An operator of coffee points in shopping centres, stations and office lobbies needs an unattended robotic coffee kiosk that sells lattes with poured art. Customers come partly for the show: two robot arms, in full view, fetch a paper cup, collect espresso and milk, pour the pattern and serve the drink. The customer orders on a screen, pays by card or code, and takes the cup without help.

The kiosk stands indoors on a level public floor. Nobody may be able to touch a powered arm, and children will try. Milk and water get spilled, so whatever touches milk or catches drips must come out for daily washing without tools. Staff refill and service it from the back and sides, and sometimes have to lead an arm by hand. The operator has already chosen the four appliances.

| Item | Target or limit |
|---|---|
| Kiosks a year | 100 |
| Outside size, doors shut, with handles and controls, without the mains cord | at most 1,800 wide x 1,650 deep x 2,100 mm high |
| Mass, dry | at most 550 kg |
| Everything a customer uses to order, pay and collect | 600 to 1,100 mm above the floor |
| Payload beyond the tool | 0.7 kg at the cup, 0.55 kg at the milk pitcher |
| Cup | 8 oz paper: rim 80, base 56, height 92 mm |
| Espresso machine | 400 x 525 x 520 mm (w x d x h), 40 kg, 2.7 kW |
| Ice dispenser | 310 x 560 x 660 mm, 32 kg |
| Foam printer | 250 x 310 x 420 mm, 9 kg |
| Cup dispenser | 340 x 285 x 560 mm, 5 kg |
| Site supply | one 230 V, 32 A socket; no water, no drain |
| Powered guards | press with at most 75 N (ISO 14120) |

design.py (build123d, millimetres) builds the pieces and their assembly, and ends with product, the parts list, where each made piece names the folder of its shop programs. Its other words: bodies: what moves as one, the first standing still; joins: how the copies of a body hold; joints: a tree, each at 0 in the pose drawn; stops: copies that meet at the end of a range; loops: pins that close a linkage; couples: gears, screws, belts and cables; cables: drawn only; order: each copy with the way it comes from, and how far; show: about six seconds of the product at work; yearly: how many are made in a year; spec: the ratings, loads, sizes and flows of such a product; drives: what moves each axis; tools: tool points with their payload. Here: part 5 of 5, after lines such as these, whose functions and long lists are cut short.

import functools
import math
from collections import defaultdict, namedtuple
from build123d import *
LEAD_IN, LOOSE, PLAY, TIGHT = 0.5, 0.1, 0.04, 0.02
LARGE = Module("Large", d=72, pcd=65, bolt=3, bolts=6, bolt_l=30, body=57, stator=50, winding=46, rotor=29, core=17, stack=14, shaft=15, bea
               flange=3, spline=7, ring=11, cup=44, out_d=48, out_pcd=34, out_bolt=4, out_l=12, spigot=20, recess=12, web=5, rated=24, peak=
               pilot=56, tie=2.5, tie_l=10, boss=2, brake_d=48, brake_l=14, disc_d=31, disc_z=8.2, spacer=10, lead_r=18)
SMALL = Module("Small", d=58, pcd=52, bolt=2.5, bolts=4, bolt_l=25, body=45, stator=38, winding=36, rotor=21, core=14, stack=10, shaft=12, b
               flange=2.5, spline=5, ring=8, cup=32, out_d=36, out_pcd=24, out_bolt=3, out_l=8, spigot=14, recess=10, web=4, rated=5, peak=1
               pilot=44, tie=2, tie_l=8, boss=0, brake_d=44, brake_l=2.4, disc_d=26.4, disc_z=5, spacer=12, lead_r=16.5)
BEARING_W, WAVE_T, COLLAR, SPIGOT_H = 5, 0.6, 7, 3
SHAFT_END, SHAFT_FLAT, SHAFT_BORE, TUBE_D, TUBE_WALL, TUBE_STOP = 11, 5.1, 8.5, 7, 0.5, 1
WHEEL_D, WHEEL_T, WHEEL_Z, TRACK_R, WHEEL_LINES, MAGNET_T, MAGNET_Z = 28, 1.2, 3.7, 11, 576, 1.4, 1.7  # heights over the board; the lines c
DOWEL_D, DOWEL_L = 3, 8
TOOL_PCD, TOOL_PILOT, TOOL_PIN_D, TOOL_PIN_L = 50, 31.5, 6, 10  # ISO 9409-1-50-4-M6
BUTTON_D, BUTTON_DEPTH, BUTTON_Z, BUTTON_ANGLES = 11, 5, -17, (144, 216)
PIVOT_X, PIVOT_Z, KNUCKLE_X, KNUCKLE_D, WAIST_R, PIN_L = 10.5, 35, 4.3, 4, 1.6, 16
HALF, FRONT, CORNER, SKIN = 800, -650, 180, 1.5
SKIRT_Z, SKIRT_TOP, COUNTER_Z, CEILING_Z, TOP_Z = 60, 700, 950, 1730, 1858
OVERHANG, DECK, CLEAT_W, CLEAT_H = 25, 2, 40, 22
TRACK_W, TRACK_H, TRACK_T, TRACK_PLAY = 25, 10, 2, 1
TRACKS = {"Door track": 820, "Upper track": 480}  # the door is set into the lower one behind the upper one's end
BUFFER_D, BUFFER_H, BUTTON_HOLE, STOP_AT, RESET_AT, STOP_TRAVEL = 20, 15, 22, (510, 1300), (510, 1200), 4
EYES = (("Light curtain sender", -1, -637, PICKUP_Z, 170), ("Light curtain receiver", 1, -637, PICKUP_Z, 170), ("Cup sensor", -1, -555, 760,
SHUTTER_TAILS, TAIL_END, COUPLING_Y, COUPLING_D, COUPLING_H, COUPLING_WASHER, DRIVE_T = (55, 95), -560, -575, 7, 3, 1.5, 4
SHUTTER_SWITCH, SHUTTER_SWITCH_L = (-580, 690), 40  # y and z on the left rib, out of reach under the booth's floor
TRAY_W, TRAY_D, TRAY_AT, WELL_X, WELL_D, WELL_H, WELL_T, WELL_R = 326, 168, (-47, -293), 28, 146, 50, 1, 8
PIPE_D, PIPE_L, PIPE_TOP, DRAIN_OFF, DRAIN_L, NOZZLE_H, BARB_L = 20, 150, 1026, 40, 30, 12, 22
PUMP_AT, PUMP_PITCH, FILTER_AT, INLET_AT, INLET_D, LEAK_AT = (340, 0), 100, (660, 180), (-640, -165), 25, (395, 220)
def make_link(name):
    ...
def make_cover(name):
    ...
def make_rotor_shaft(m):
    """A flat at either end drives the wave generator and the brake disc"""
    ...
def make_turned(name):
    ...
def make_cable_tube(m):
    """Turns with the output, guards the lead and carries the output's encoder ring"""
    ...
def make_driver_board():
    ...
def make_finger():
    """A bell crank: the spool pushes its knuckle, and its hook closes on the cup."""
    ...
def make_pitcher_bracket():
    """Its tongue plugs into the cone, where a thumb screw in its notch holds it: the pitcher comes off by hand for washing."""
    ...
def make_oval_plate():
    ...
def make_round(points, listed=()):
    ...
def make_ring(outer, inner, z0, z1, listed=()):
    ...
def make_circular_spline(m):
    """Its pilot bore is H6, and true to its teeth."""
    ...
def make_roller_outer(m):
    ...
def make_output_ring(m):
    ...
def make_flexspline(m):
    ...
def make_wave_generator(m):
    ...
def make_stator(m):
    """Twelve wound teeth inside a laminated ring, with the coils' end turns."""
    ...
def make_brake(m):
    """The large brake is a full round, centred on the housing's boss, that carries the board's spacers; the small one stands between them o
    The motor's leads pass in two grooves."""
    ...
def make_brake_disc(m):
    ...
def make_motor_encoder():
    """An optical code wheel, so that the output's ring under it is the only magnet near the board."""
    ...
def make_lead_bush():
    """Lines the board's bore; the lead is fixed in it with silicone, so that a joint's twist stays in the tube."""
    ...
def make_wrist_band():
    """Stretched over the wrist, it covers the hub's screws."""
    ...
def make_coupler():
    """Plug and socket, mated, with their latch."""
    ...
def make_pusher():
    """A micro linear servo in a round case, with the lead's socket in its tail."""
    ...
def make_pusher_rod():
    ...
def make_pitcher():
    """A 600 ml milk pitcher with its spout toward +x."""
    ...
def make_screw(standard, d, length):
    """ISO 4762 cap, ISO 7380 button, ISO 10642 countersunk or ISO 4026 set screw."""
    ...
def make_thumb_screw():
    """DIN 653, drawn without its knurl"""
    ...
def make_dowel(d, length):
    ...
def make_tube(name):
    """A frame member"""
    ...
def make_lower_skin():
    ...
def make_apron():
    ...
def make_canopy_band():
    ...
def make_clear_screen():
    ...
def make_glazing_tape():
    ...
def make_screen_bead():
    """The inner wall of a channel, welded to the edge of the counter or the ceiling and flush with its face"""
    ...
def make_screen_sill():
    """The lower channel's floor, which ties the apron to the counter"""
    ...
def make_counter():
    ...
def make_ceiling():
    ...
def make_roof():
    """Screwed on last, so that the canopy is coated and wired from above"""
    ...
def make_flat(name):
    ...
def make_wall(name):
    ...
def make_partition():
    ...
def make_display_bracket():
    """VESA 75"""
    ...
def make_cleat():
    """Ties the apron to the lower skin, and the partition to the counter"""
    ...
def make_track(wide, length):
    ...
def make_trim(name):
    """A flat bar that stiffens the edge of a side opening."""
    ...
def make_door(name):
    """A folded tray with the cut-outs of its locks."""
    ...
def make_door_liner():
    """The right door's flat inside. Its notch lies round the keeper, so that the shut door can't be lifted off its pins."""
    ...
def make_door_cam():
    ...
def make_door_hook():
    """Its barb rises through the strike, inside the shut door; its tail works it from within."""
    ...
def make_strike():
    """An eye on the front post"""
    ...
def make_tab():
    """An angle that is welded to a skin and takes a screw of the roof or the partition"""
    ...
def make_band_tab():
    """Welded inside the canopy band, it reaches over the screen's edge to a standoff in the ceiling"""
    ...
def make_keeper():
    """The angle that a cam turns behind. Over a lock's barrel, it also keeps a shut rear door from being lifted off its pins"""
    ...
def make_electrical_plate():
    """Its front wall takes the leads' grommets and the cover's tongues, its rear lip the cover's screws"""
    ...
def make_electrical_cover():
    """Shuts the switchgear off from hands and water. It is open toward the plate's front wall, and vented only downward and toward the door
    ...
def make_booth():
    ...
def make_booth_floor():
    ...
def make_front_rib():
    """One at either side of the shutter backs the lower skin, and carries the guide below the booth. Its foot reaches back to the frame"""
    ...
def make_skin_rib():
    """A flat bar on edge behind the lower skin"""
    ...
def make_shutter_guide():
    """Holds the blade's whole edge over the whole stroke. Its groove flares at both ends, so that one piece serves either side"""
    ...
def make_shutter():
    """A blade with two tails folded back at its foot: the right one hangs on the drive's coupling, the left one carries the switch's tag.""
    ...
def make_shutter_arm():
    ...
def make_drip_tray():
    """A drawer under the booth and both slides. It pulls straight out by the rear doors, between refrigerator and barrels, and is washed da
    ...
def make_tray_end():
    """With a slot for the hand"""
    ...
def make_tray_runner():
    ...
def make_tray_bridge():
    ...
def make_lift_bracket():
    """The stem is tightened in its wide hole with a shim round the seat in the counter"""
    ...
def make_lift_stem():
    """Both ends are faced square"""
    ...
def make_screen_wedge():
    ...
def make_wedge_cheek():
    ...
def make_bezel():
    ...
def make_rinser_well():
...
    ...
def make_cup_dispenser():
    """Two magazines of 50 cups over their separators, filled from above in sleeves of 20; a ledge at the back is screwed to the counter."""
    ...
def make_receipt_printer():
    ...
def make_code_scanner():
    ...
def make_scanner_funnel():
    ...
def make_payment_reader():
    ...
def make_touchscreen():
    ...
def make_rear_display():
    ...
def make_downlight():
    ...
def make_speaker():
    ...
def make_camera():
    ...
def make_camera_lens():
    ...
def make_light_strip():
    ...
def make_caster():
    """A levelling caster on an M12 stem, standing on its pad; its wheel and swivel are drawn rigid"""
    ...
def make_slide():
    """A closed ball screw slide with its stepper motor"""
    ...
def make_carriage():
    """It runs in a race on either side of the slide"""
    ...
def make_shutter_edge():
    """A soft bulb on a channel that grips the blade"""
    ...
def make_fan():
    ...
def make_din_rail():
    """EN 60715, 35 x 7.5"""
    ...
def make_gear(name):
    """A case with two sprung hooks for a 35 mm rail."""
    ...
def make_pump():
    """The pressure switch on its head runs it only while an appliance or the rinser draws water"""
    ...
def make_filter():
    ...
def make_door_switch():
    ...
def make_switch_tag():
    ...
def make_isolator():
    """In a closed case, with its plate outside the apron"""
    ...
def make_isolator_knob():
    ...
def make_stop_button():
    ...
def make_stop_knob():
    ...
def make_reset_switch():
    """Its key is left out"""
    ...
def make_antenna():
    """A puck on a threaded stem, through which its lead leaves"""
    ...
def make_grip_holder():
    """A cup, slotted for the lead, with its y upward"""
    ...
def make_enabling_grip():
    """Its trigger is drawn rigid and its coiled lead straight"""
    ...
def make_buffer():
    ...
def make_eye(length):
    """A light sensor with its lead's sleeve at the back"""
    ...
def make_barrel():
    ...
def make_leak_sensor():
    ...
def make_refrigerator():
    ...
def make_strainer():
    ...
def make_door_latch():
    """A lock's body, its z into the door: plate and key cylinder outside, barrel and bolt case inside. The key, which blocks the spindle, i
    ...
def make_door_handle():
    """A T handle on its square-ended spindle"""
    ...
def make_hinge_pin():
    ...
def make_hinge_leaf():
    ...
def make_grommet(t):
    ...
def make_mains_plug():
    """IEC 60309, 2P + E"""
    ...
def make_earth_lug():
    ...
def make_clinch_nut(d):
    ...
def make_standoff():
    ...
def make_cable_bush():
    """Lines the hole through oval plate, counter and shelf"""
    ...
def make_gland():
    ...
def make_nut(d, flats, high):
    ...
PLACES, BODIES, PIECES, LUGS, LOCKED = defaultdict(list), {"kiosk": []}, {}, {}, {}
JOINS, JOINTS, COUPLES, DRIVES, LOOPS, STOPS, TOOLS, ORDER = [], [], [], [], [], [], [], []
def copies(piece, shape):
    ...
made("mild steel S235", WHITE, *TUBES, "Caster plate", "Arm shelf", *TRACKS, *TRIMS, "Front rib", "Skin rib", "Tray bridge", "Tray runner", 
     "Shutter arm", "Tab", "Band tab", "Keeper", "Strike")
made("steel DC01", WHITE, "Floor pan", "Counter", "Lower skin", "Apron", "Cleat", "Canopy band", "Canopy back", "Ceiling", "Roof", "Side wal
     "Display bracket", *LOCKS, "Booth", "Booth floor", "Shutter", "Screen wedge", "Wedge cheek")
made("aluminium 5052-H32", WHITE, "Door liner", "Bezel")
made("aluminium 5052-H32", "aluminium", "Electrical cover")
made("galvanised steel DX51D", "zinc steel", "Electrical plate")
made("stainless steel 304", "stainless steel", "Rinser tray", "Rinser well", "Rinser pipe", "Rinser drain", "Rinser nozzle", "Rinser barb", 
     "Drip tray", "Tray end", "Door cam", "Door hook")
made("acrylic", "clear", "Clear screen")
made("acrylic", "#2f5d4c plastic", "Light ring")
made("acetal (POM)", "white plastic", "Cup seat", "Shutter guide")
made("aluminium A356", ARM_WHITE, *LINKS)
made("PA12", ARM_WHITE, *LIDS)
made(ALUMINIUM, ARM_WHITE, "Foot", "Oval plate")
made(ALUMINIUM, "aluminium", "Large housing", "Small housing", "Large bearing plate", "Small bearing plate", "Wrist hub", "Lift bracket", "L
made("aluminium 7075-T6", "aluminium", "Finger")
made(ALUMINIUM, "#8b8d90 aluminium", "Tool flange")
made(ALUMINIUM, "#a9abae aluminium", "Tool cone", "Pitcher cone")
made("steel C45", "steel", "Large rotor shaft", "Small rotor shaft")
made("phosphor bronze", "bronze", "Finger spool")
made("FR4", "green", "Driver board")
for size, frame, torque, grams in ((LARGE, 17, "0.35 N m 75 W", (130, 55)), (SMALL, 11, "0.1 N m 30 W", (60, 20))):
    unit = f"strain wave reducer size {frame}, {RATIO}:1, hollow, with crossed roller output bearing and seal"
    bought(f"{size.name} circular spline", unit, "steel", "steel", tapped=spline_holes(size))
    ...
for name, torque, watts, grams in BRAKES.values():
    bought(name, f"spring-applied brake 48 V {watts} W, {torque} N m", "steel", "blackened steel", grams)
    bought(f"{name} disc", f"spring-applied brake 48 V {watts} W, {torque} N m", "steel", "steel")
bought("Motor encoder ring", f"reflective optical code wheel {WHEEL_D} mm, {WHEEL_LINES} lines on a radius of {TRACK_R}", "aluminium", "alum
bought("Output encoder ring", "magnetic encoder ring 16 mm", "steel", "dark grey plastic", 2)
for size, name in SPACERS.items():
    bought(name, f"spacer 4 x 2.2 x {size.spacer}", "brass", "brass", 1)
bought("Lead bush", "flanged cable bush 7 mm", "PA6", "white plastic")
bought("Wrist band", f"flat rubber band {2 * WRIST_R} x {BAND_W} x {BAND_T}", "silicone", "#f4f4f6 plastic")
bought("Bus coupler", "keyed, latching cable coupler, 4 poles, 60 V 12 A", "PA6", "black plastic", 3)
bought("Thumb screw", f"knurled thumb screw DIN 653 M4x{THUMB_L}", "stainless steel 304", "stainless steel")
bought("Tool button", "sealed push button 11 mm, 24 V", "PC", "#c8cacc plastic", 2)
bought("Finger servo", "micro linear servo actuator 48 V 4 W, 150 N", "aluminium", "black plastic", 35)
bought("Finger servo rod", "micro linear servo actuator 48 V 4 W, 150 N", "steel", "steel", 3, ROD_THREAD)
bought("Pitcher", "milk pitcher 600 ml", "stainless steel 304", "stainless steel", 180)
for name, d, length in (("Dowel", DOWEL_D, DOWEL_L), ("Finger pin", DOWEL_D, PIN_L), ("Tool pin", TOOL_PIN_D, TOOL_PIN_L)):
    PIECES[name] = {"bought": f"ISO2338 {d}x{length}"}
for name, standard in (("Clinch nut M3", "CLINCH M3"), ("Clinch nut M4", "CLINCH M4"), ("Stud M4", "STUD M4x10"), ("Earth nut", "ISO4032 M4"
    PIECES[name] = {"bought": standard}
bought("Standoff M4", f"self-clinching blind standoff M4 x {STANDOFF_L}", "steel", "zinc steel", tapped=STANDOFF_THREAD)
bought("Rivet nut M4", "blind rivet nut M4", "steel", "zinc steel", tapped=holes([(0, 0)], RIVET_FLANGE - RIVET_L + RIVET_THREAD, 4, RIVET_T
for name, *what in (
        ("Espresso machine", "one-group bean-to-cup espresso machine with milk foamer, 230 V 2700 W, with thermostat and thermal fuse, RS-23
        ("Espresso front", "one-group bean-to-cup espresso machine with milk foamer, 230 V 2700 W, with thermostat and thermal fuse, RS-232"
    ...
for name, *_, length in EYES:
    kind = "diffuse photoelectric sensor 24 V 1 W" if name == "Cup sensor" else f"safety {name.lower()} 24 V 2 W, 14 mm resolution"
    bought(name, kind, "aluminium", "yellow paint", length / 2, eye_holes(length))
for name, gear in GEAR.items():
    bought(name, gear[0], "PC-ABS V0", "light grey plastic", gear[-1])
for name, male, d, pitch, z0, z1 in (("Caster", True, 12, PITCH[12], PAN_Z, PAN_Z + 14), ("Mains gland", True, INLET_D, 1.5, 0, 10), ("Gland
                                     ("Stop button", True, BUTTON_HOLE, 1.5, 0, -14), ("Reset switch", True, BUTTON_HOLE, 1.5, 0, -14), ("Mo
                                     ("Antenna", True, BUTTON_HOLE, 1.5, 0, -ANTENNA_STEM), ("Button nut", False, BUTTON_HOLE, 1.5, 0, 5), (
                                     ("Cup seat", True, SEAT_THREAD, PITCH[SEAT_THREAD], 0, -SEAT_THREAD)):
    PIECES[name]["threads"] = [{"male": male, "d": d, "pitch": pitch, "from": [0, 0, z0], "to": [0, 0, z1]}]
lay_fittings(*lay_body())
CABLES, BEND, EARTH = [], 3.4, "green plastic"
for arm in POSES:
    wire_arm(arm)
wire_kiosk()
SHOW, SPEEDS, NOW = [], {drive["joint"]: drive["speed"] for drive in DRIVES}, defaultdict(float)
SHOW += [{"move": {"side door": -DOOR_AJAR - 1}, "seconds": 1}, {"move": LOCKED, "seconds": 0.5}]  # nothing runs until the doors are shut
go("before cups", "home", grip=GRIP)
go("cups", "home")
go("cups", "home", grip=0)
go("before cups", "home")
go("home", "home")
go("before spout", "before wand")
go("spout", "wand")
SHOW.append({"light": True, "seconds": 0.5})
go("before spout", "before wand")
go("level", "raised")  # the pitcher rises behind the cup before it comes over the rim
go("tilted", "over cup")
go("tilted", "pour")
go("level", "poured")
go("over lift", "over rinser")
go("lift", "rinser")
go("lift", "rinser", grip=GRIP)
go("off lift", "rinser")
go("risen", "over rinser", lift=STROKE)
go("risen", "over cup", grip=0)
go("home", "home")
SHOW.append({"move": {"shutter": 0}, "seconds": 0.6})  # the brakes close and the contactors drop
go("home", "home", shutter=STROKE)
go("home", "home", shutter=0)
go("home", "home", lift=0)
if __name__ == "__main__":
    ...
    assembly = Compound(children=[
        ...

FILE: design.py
        *copies("Fridge bearer", make_tube("Fridge bearer")),  # Fridge bearer
        *copies("Slide upright", make_tube("Slide upright")),  # Slide upright
        *copies("Panel upright", make_tube("Panel upright")),  # Panel upright
        *copies("Arm shelf", make_flat("Arm shelf")),  # Arm shelf
        *copies("Counter", make_counter()),  # Counter
        *copies("Booth", make_booth()),  # Booth
        *copies("Shutter guide", make_shutter_guide()),  # Shutter guide
        *copies("Front rib", make_front_rib()),  # Front rib
        *copies("Skin rib", make_skin_rib()),  # Skin rib
        *copies("Booth floor", make_booth_floor()),  # Booth floor
        *copies("Lower skin", make_lower_skin()),  # Lower skin
        *copies("Cleat", make_cleat()),  # Cleat
        *copies("Apron", make_apron()),  # Apron
        *copies("Screen wedge", make_screen_wedge()),  # Screen wedge
        *copies("Clinch nut M3", make_clinch_nut(3)),  # Clinch nut M3
        *copies("Wedge cheek", make_wedge_cheek()),  # Wedge cheek
        *copies("Post", make_tube("Post")),  # Post
        *copies("Door wall", make_wall("Door wall")),  # Door wall
        *copies("Side wall", make_wall("Side wall")),  # Side wall
        *copies("Door track", make_track(TRACK_W, TRACKS["Door track"])),  # Door track
        *copies("Upper track", make_track(TRACK_W, TRACKS["Upper track"])),  # Upper track
        *copies("Strike", make_strike()),  # Strike
        *copies("Door jamb", make_trim("Door jamb")),  # Door jamb
        *copies("Door header", make_trim("Door header")),  # Door header
        *copies("Tab", make_tab()),  # Tab
        *copies("Keeper", make_keeper()),  # Keeper
        *copies("Partition", make_partition()),  # Partition
        *copies("Display bracket", make_display_bracket()),  # Display bracket
        *copies("Ceiling", make_ceiling()),  # Ceiling

        *copies("Screen bead", make_screen_bead()),  # Screen bead
        *copies("Screen sill", make_screen_sill()),  # Screen sill
        *copies("Band tab", make_band_tab()),  # Band tab
        *copies("Canopy band", make_canopy_band()),  # Canopy band
        *copies("Canopy back", make_flat("Canopy back")),  # Canopy back
        *copies("Antenna", make_antenna()),  # Antenna
        *copies("Roof", make_roof()),  # Roof
        *copies("Hinge pin", make_hinge_pin()),  # Hinge pin
        *copies("Caster", make_caster()),  # Caster
        *copies("Light strip", make_light_strip()),  # Light strip
        *copies("Light curtain sender", make_eye(EYES[0][-1])),  # Light curtain sender
        *copies("Button screw M3x6", make_screw("ISO7380", 3, 6)),  # Button screw M3x6
        *copies("Light curtain receiver", make_eye(EYES[1][-1])),  # Light curtain receiver
        *copies("Cup sensor", make_eye(EYES[2][-1])),  # Cup sensor
        *copies("Shutter switch", make_eye(SHUTTER_SWITCH_L)),  # Shutter switch
        *copies("Receipt printer", make_receipt_printer()),  # Receipt printer
        *copies("Button screw M3x5", make_screw("ISO7380", 3, 5)),  # Button screw M3x5
        *copies("Code scanner", make_code_scanner()),  # Code scanner
        *copies("Scanner funnel", make_scanner_funnel()),  # Scanner funnel
        *copies("Payment reader", make_payment_reader()),  # Payment reader
        *copies("Touchscreen", make_touchscreen()),  # Touchscreen
        *copies("Bezel", make_bezel()),  # Bezel
        *copies("Slide", make_slide()),  # Slide
        *copies("Slide carriage", make_carriage()),  # Slide carriage
        *copies("Shutter slide", make_slide()),  # Shutter slide
        *copies("Shutter carriage", make_carriage()),  # Shutter carriage
        *copies("Shutter edge", make_shutter_edge()),  # Shutter edge
        *copies("Shutter", make_shutter()),  # Shutter
        *copies("Cap screw M4x10", make_screw("ISO4762", 4, 10)),  # Cap screw M4x10
        *copies("Lift bracket", make_lift_bracket()),  # Lift bracket
        *copies("Lift stem", make_lift_stem()),  # Lift stem
        *copies("Wide washer", make_ring(15, 5.3, 0, 2)),  # Wide washer
        *copies("Stem washer", make_ring(22, 6.6, 0, 2)),  # Stem washer
        *copies("Cap screw M6x20", make_screw("ISO4762", 6, 20)),  # Cap screw M6x20
        *copies("Cap screw M4x16", make_screw("ISO4762", 4, 16)),  # Cap screw M4x16
        *copies("Shutter arm", make_shutter_arm()),  # Shutter arm
        *copies("Coupling spacer", make_ring(COUPLING_D, 4.3, 0, COUPLING_H)),  # Coupling spacer
        *copies("Coupling washer", make_ring(20, 4.3, 0, COUPLING_WASHER)),  # Coupling washer
        *copies("Cup seat", make_turned("Cup seat")),  # Cup seat
        *copies("Drip tray", make_drip_tray()),  # Drip tray
        *copies("Tray end", make_tray_end()),  # Tray end
        *copies("Tray runner", make_tray_runner()),  # Tray runner
        *copies("Tray bridge", make_tray_bridge()),  # Tray bridge
        *copies("Rinser tray", make_flat("Rinser tray")),  # Rinser tray
        *copies("Rinser well", make_rinser_well()),  # Rinser well
        *copies("Rinser drain", make_pipe(DRAIN_L)),  # Rinser drain
        *copies("Rinser pipe", make_pipe(PIPE_L)),  # Rinser pipe
        *copies("Rinser nozzle", make_turned("Rinser nozzle")),  # Rinser nozzle
        *copies("Rinser barb", make_turned("Rinser barb")),  # Rinser barb
        *copies("Electrical plate", make_electrical_plate()),  # Electrical plate
        *copies("Toothed washer", make_ring(8, 4.3, 0, 0.5)),  # Toothed washer
        *copies("Earth lug", make_earth_lug()),  # Earth lug
        *copies("Earth nut", make_nut(4, 7, 3.2)),  # Earth nut
        *copies("DIN rail", make_din_rail()),  # DIN rail
        *copies("Button screw M4x6", make_screw("ISO7380", 4, 6)),  # Button screw M4x6
        *copies("Main isolator", make_isolator()),  # Main isolator
        *copies("Isolator knob", make_isolator_knob()),  # Isolator knob
        *copies("Residual current breaker", make_gear("Residual current breaker")),  # Residual current breaker
        *copies("Branch breaker", make_gear("Branch breaker")),  # Branch breaker
        *copies("Terminal block", make_gear("Terminal block")),  # Terminal block
        *copies("Appliance terminal", make_gear("Appliance terminal")),  # Appliance terminal
        *copies("Earth bar", make_gear("Earth bar")),  # Earth bar
        *copies("Drive contactor", make_gear("Drive contactor")),  # Drive contactor
        *copies("Safety relay", make_gear("Safety relay")),  # Safety relay
        *copies("Hatch relay", make_gear("Hatch relay")),  # Hatch relay
        *copies("Control supply", make_gear("Control supply")),  # Control supply
        *copies("Drive supply", make_gear("Drive supply")),  # Drive supply
        *copies("Logic supply", make_gear("Logic supply")),  # Logic supply
        *copies("Computer", make_gear("Computer")),  # Computer
        *copies("Router", make_gear("Router")),  # Router
        *copies("Stepper driver", make_gear("Stepper driver")),  # Stepper driver
        *copies("Fuse block", make_gear("Fuse block")),  # Fuse block
        *copies("Logic fuse block", make_gear("Logic fuse block")),  # Logic fuse block
        *copies("Arm controller", make_gear("Arm controller")),  # Arm controller
        *copies("Relay module", make_gear("Relay module")),  # Relay module
        *copies("Button screw M4x12", make_screw("ISO7380", 4, 12)),  # Button screw M4x12
        *copies("Mains gland", make_gland()),  # Mains gland
        *copies("Gland nut", make_nut(INLET_D, 32, 6)),  # Gland nut
        *copies("Electrical cover", make_electrical_cover()),  # Electrical cover
        *copies("Leak sensor", make_leak_sensor()),  # Leak sensor
        *copies("Pump", make_pump()),  # Pump
        *copies("Button screw M4x8", make_screw("ISO7380", 4, 8)),  # Button screw M4x8
        *copies("Water filter", make_filter()),  # Water filter
        *copies("Fan", make_fan()),  # Fan
        *copies("Cap screw M4x30", make_screw("ISO4762", 4, 30)),  # Cap screw M4x30
        *copies("Refrigerator", make_refrigerator()),  # Refrigerator
        *copies("Door switch", make_door_switch()),  # Door switch
        *copies("Button screw M4x16", make_screw("ISO7380", 4, 16)),  # Button screw M4x16
        *copies("Barrel", make_barrel()),  # Barrel
        *copies("Strainer", make_strainer()),  # Strainer
        *copies("Downlight", make_downlight()),  # Downlight
        *copies("Speaker", make_speaker()),  # Speaker
        *copies("Camera", make_camera()),  # Camera
        *copies("Camera lens", make_camera_lens()),  # Camera lens
        *copies("Button screw M3x8", make_screw("ISO7380", 3, 8)),  # Button screw M3x8
        *copies("Rear display", make_rear_display()),  # Rear display
        *copies("Counter grommet", make_grommet(DECK)),  # Counter grommet
        *copies("Skin grommet", make_grommet(SKIN)),  # Skin grommet
        *copies("Access panel", make_door("Access panel")),  # Access panel
        *copies("Side door", make_door("Side door")),  # Side door
        *copies("Door latch", make_door_latch()),  # Door latch
        *copies("Door handle", make_door_handle()),  # Door handle
        *copies("Door hook", make_door_hook()),  # Door hook
        *copies("Door cam", make_door_cam()),  # Door cam
        *copies("Button screw M5x10", make_screw("ISO7380", 5, 10)),  # Button screw M5x10
        *copies("Switch tag", make_switch_tag()),  # Switch tag
        *copies("Door stop", make_buffer()),  # Door stop
        *copies("Standoff M4", make_standoff()),  # Standoff M4
        *copies("Door liner", make_door_liner()),  # Door liner
        *copies("Stop button", make_stop_button()),  # Stop button
        *copies("Stop knob", make_stop_knob()),  # Stop knob
        *copies("Reset switch", make_reset_switch()),  # Reset switch
        *copies("Mode switch", make_reset_switch()),  # Mode switch
        *copies("Grip holder", make_grip_holder()),  # Grip holder
        *copies("Enabling grip", make_enabling_grip()),  # Enabling grip
        *copies("Button nut", make_nut(BUTTON_HOLE, 27, 5)),  # Button nut
        *copies("Cup dispenser", make_cup_dispenser()),  # Cup dispenser
        *copies("Foam printer shell", make_foam_printer_shell()),  # Foam printer shell
        *copies("Foam printer", make_foam_printer()),  # Foam printer
        *copies("Espresso machine", make_espresso_machine()),  # Espresso machine
        *copies("Espresso front", make_espresso_front()),  # Espresso front
        *copies("Espresso dial", make_espresso_dial()),  # Espresso dial
        *copies("Espresso light", make_espresso_light()),  # Espresso light
        *copies("Ice dispenser", make_ice_dispenser()),  # Ice dispenser
        *copies("Ice dispenser front", make_ice_front()),  # Ice dispenser front
        *copies("Foot", make_turned("Foot")),  # Foot
        *copies("Shoulder", make_link("Shoulder")),  # Shoulder
        *copies("Upper arm", make_link("Upper arm")),  # Upper arm
        *copies("Forearm", make_link("Forearm")),  # Forearm
        *copies("Wrist", make_link("Wrist")),  # Wrist
        *copies("Hand", make_link("Hand")),  # Hand
        *copies("Tool flange", make_turned("Tool flange")),  # Tool flange
        *copies("Large housing", make_turned("Large housing")),  # Large housing
        *copies("Large wave washer", make_ring(LARGE.bearing_d - 0.4, LARGE.bearing_d - 3, LARGE.floor - BEARING_W - WAVE_T, LARGE.floor - BEARING_W)),  # Large wave washer
        *copies("Large bearing plate", make_turned("Large bearing plate")),  # Large bearing plate
        *copies("Large stator", make_stator(LARGE)),  # Large stator
        *copies("Large circular spline", make_circular_spline(LARGE)),  # Large circular spline
        *copies("Large crossed roller outer ring", make_roller_outer(LARGE)),  # Large crossed roller outer ring
        *copies("Large output seal", make_ring(LARGE.out_d + 6.1, LARGE.out_d - 0.8, LARGE.face - 2, LARGE.face)),  # Large output seal
        *copies("Large rotor shaft", make_rotor_shaft(LARGE)),  # Large rotor shaft
        *copies("Large rotor", make_ring(LARGE.rotor, LARGE.core, LARGE.stator_z, LARGE.stator_z + LARGE.stack)),  # Large rotor
        *copies("Large wave generator", make_wave_generator(LARGE)),  # Large wave generator
        *copies("Large flexspline", make_flexspline(LARGE)),  # Large flexspline
        *copies("Large output ring", make_output_ring(LARGE)),  # Large output ring
        *copies("Large cable tube", make_cable_tube(LARGE)),  # Large cable tube
        *copies("Large bearing outer ring", make_ring(LARGE.bearing_d, LARGE.shaft + 3, 0, BEARING_W)),  # Large bearing outer ring
        *copies("Large bearing inner ring", make_ring(LARGE.shaft + 2.9, LARGE.shaft, 0, BEARING_W)),  # Large bearing inner ring
        *copies("Brake", make_brake(LARGE)),  # Brake
        *copies("Brake disc", make_brake_disc(LARGE)),  # Brake disc
        *copies("Small brake", make_brake(SMALL)),  # Small brake
        *copies("Small brake disc", make_brake_disc(SMALL)),  # Small brake disc
        *copies("Motor encoder ring", make_motor_encoder()),  # Motor encoder ring
        *copies("Output encoder ring", make_ring(16, TUBE_D + PLAY, MAGNET_Z, MAGNET_Z + MAGNET_T)),  # Output encoder ring
        *copies("Board spacer", make_ring(4, 2.2, 0, SMALL.spacer)),  # Board spacer
        *copies("Short board spacer", make_ring(4, 2.2, 0, LARGE.spacer)),  # Short board spacer
        *copies("Driver board", make_driver_board()),  # Driver board
        *copies("Lead bush", make_lead_bush()),  # Lead bush
        *copies("Bus coupler", make_coupler()),  # Bus coupler
        *copies("Dowel", make_dowel(DOWEL_D, DOWEL_L)),  # Dowel
        *copies("Cap screw M2x20", make_screw("ISO4762", 2, 20)),  # Cap screw M2x20
        *copies("Cap screw M2x30", make_screw("ISO4762", 2, 30)),  # Cap screw M2x30
        *copies("Countersunk screw M2.5x10", make_screw("ISO10642", 2.5, 10)),  # Countersunk screw M2.5x10
        *copies("Countersunk screw M2x8", make_screw("ISO10642", 2, 8)),  # Countersunk screw M2x8
        *copies("Cap screw M3x30", make_screw("ISO4762", 3, 30)),  # Cap screw M3x30
        *copies("Cap screw M4x12", make_screw("ISO4762", 4, 12)),  # Cap screw M4x12
        *copies("Small housing", make_turned("Small housing")),  # Small housing
        *copies("Small wave washer", make_ring(SMALL.bearing_d - 0.4, SMALL.bearing_d - 3, SMALL.floor - BEARING_W - WAVE_T, SMALL.floor - BEARING_W)),  # Small wave washer
        *copies("Small bearing plate", make_turned("Small bearing plate")),  # Small bearing plate
        *copies("Small stator", make_stator(SMALL)),  # Small stator
        *copies("Small circular spline", make_circular_spline(SMALL)),  # Small circular spline
        *copies("Small crossed roller outer ring", make_roller_outer(SMALL)),  # Small crossed roller outer ring
        *copies("Small output seal", make_ring(SMALL.out_d + 6.1, SMALL.out_d - 0.8, SMALL.face - 2, SMALL.face)),  # Small output seal
        *copies("Small rotor shaft", make_rotor_shaft(SMALL)),  # Small rotor shaft
        *copies("Small rotor", make_ring(SMALL.rotor, SMALL.core, SMALL.stator_z, SMALL.stator_z + SMALL.stack)),  # Small rotor
        *copies("Small wave generator", make_wave_generator(SMALL)),  # Small wave generator
        *copies("Small flexspline", make_flexspline(SMALL)),  # Small flexspline
        *copies("Small output ring", make_output_ring(SMALL)),  # Small output ring
        *copies("Small cable tube", make_cable_tube(SMALL)),  # Small cable tube
        *copies("Small bearing outer ring", make_ring(SMALL.bearing_d, SMALL.shaft + 3, 0, BEARING_W)),  # Small bearing outer ring
        *copies("Small bearing inner ring", make_ring(SMALL.shaft + 2.9, SMALL.shaft, 0, BEARING_W)),  # Small bearing inner ring
        *copies("Cap screw M2.5x25", make_screw("ISO4762", 2.5, 25)),  # Cap screw M2.5x25
        *copies("Cap screw M3x8", make_screw("ISO4762", 3, 8)),  # Cap screw M3x8
        *copies("Light ring", make_turned("Light ring")),  # Light ring
        *copies("Wrist hub", make_turned("Wrist hub")),  # Wrist hub
        *copies("Wrist band", make_wrist_band()),  # Wrist band
        *copies("Tool cone", make_turned("Tool cone")),  # Tool cone
        *copies("Tool button", make_round([(0, -BUTTON_DEPTH), (BUTTON_D / 2 - 0.05, -BUTTON_DEPTH), (BUTTON_D / 2 - 0.05, -1), (4, -1), (4, 0.5, 0.5), (0, 0.5)])),  # Tool button
        *copies("Countersunk screw M3x10", make_screw("ISO10642", 3, 10)),  # Countersunk screw M3x10
        *copies("Shoulder cover", make_cover("Shoulder cover")),  # Shoulder cover
        *copies("Cap screw M2.5x8", make_screw("ISO4762", 2.5, 8)),  # Cap screw M2.5x8
        *copies("Lower arm cover", make_cover("Lower arm cover")),  # Lower arm cover
        *copies("Upper arm cover", make_cover("Upper arm cover")),  # Upper arm cover
        *copies("Elbow cover", make_cover("Elbow cover")),  # Elbow cover
        *copies("Wrist cover", make_cover("Wrist cover")),  # Wrist cover
        *copies("Hand cover", make_cover("Hand cover")),  # Hand cover
        *copies("Finger pin", make_dowel(DOWEL_D, PIN_L)),  # Finger pin
        *copies("Tool pin", make_dowel(TOOL_PIN_D, TOOL_PIN_L)),  # Tool pin
        *copies("Finger servo", make_pusher()),  # Finger servo
        *copies("Finger servo rod", make_pusher_rod()),  # Finger servo rod
        *copies("Finger spool", make_turned("Finger spool")),  # Finger spool
        *copies("Cap screw M2x12", make_screw("ISO4762", 2, 12)),  # Cap screw M2x12
        *copies("Set screw M4x10", make_screw("ISO4026", 4, 10)),  # Set screw M4x10
        *copies("Finger", make_finger()),  # Finger
        *copies("Cap screw M6x16", make_screw("ISO4762", 6, 16)),  # Cap screw M6x16
        *copies("Oval plate", make_oval_plate()),  # Oval plate
        *copies("Countersunk screw M6x20", make_screw("ISO10642", 6, 20)),  # Countersunk screw M6x20
        *copies("Cable bush", make_cable_bush()),  # Cable bush
        *copies("Cap screw M6x30", make_screw("ISO4762", 6, 30)),  # Cap screw M6x30
        *copies("Pitcher bracket", make_pitcher_bracket()),  # Pitcher bracket
        *copies("Pitcher cone", make_turned("Pitcher cone")),  # Pitcher cone
        *copies("Thumb screw", make_thumb_screw()),  # Thumb screw
        *copies("Pitcher", make_pitcher()),  # Pitcher
        *copies("Clear screen", make_clear_screen()),  # Clear screen
        *copies("Glazing tape", make_glazing_tape()),  # Glazing tape
        *copies("Mains plug", make_mains_plug()),  # Mains plug
        *copies("Rear door", make_door("Rear door")),  # Rear door
        *copies("Hinge leaf", make_hinge_leaf()),  # Hinge leaf
    ])

product = {
    "name": "Two-arm latte art kiosk", "yearly": 100,
    "pieces": PIECES, "bodies": BODIES, "joins": JOINS, "joints": JOINTS, "stops": STOPS, "loops": LOOPS, "couples": COUPLES,
    "drives": DRIVES, "tools": TOOLS, "order": ORDER, "show": SHOW,
    # 230 V, 32 A: cord, gland, the isolator on the left side, and inside the switchgear's cover a 30 mA breaker, then 16 A each to the espresso machine, the ice dispenser,
    #   the drive supply and the terminal block (foam printer, refrigerator, control and logic supply).
    #   Earth, never switched: the cord's 6 mm2 core ends on the isolator's earth terminal, and a green lead of that size runs on to the earth bar. From there, one each to
    #   both appliance terminals and the terminal block, where all three-core cords end, to the three supplies, to the electrical plate and to the welded body; a strap to each rear door.
    # 48 V, 20 A, drive supply, by way of the fuse block: each arm controller through a pole of both contactors in series (10 A, with a chopper for what the motors give back),
    #   and both stepper drivers (lift 1.5 A, shutter 0.6 A). All six joints at rated torque and full speed, with their brakes, draw 8.3 A.
    # 24 V, 10 A, control supply, by way of the fuse block: both safety relays with their switches, the arm controllers' logic, and the relay module.
    # 12 V, 10 A, logic supply, by way of the logic fuse block: computer (8 A), router, downlights and light strip (2 A each); by the computer's leads the touchscreen, display,
    #   speaker and receipt printer, and at 5 V the scanner and payment reader; by the router's lead the camera. The router's antenna stands outside, on the canopy's back.
    # Each joint: motor (2.4 A peak at most; red leads) and brake (0.1 A at most to release, then held at half that; yellow leads) plug into J3 of its driver board
    #   (3 A a contact; bridges of 100 V and 4 A), and the motor's Hall latches (grey lead) into J5. U5 reads the motor's code wheel and U6 the output's magnetic ring.
    #   The 3 mm bus (12 A) runs from the arm's controller through J1 to J6:
    #   soldered to the first board, which passes on 6.4 A at most by a plug of 6.5 A.
    #   The sixth board ends the CAN line by its jumper, and feeds the finger servo by its lead and the tool buttons by J4.
    #   The controller stores which turn J1, J4 and J6 are on; the brakes hold them while the power is off.
    # Lift and shutter: motor, brake and limit switches by a 6 mm lead to a stepper driver.
    # The computer orders the espresso machine by RS-232 and the foam printer by Ethernet. Relay module: ice dispenser, cup dispenser, pump, rinse valve and fans;
    #   it reads the cup sensor, the fresh barrel's float switch and the leak sensor, and either of the last two stops the pump. The pump's own pressure switch is in series with its relay.
    # Safety relay: both stop buttons and the switches of all six doors. It tells the arm controllers to brake and takes the torque off both steppers at once, and 0.5 s later
    #   drops both contactors, whose mirror contacts it watches: the arms lose power and all brakes close. The key switch under the left stop button resets it.
    # Hatch relay: light curtain and shutter switch. Unless the shutter is shut and the curtain clear, it takes the torque off the lift and, through the safety relay, stops
    #   both arms and holds both contactors open; a broken curtain also runs a closing shutter back. The shutter's driver gets its torque only while the mirror contacts show
    #   both contactors open, and until then the slide's brake locks the shutter. So at a pickup both arms stand at home, braked and without power, before the hatch opens.
    # Set-up: with the key over the left stop button turned, the enabling grip, held in its middle position, stands in for the door switches. The arms then have power only to
    #   bear their weight, and a tool button releases their brakes, so that they are led by hand: to teach them, or to free them. Letting go or squeezing through stops them.
    "cables": CABLES,
    "spec": {"size": [2 * HALF, None, TOP_Z], "grams": 430000, "volts": 230, "watts": 4400,
             "flows": [{"of": "water", "bar": 3, "in": [WELL_X, TRAY_AT[1], PIPE_TOP - PIPE_L - BARB_L + 2], "out": [WELL_X, TRAY_AT[1], PIPE_TOP + NOZZLE_H - 2], "bore": 3}]}}
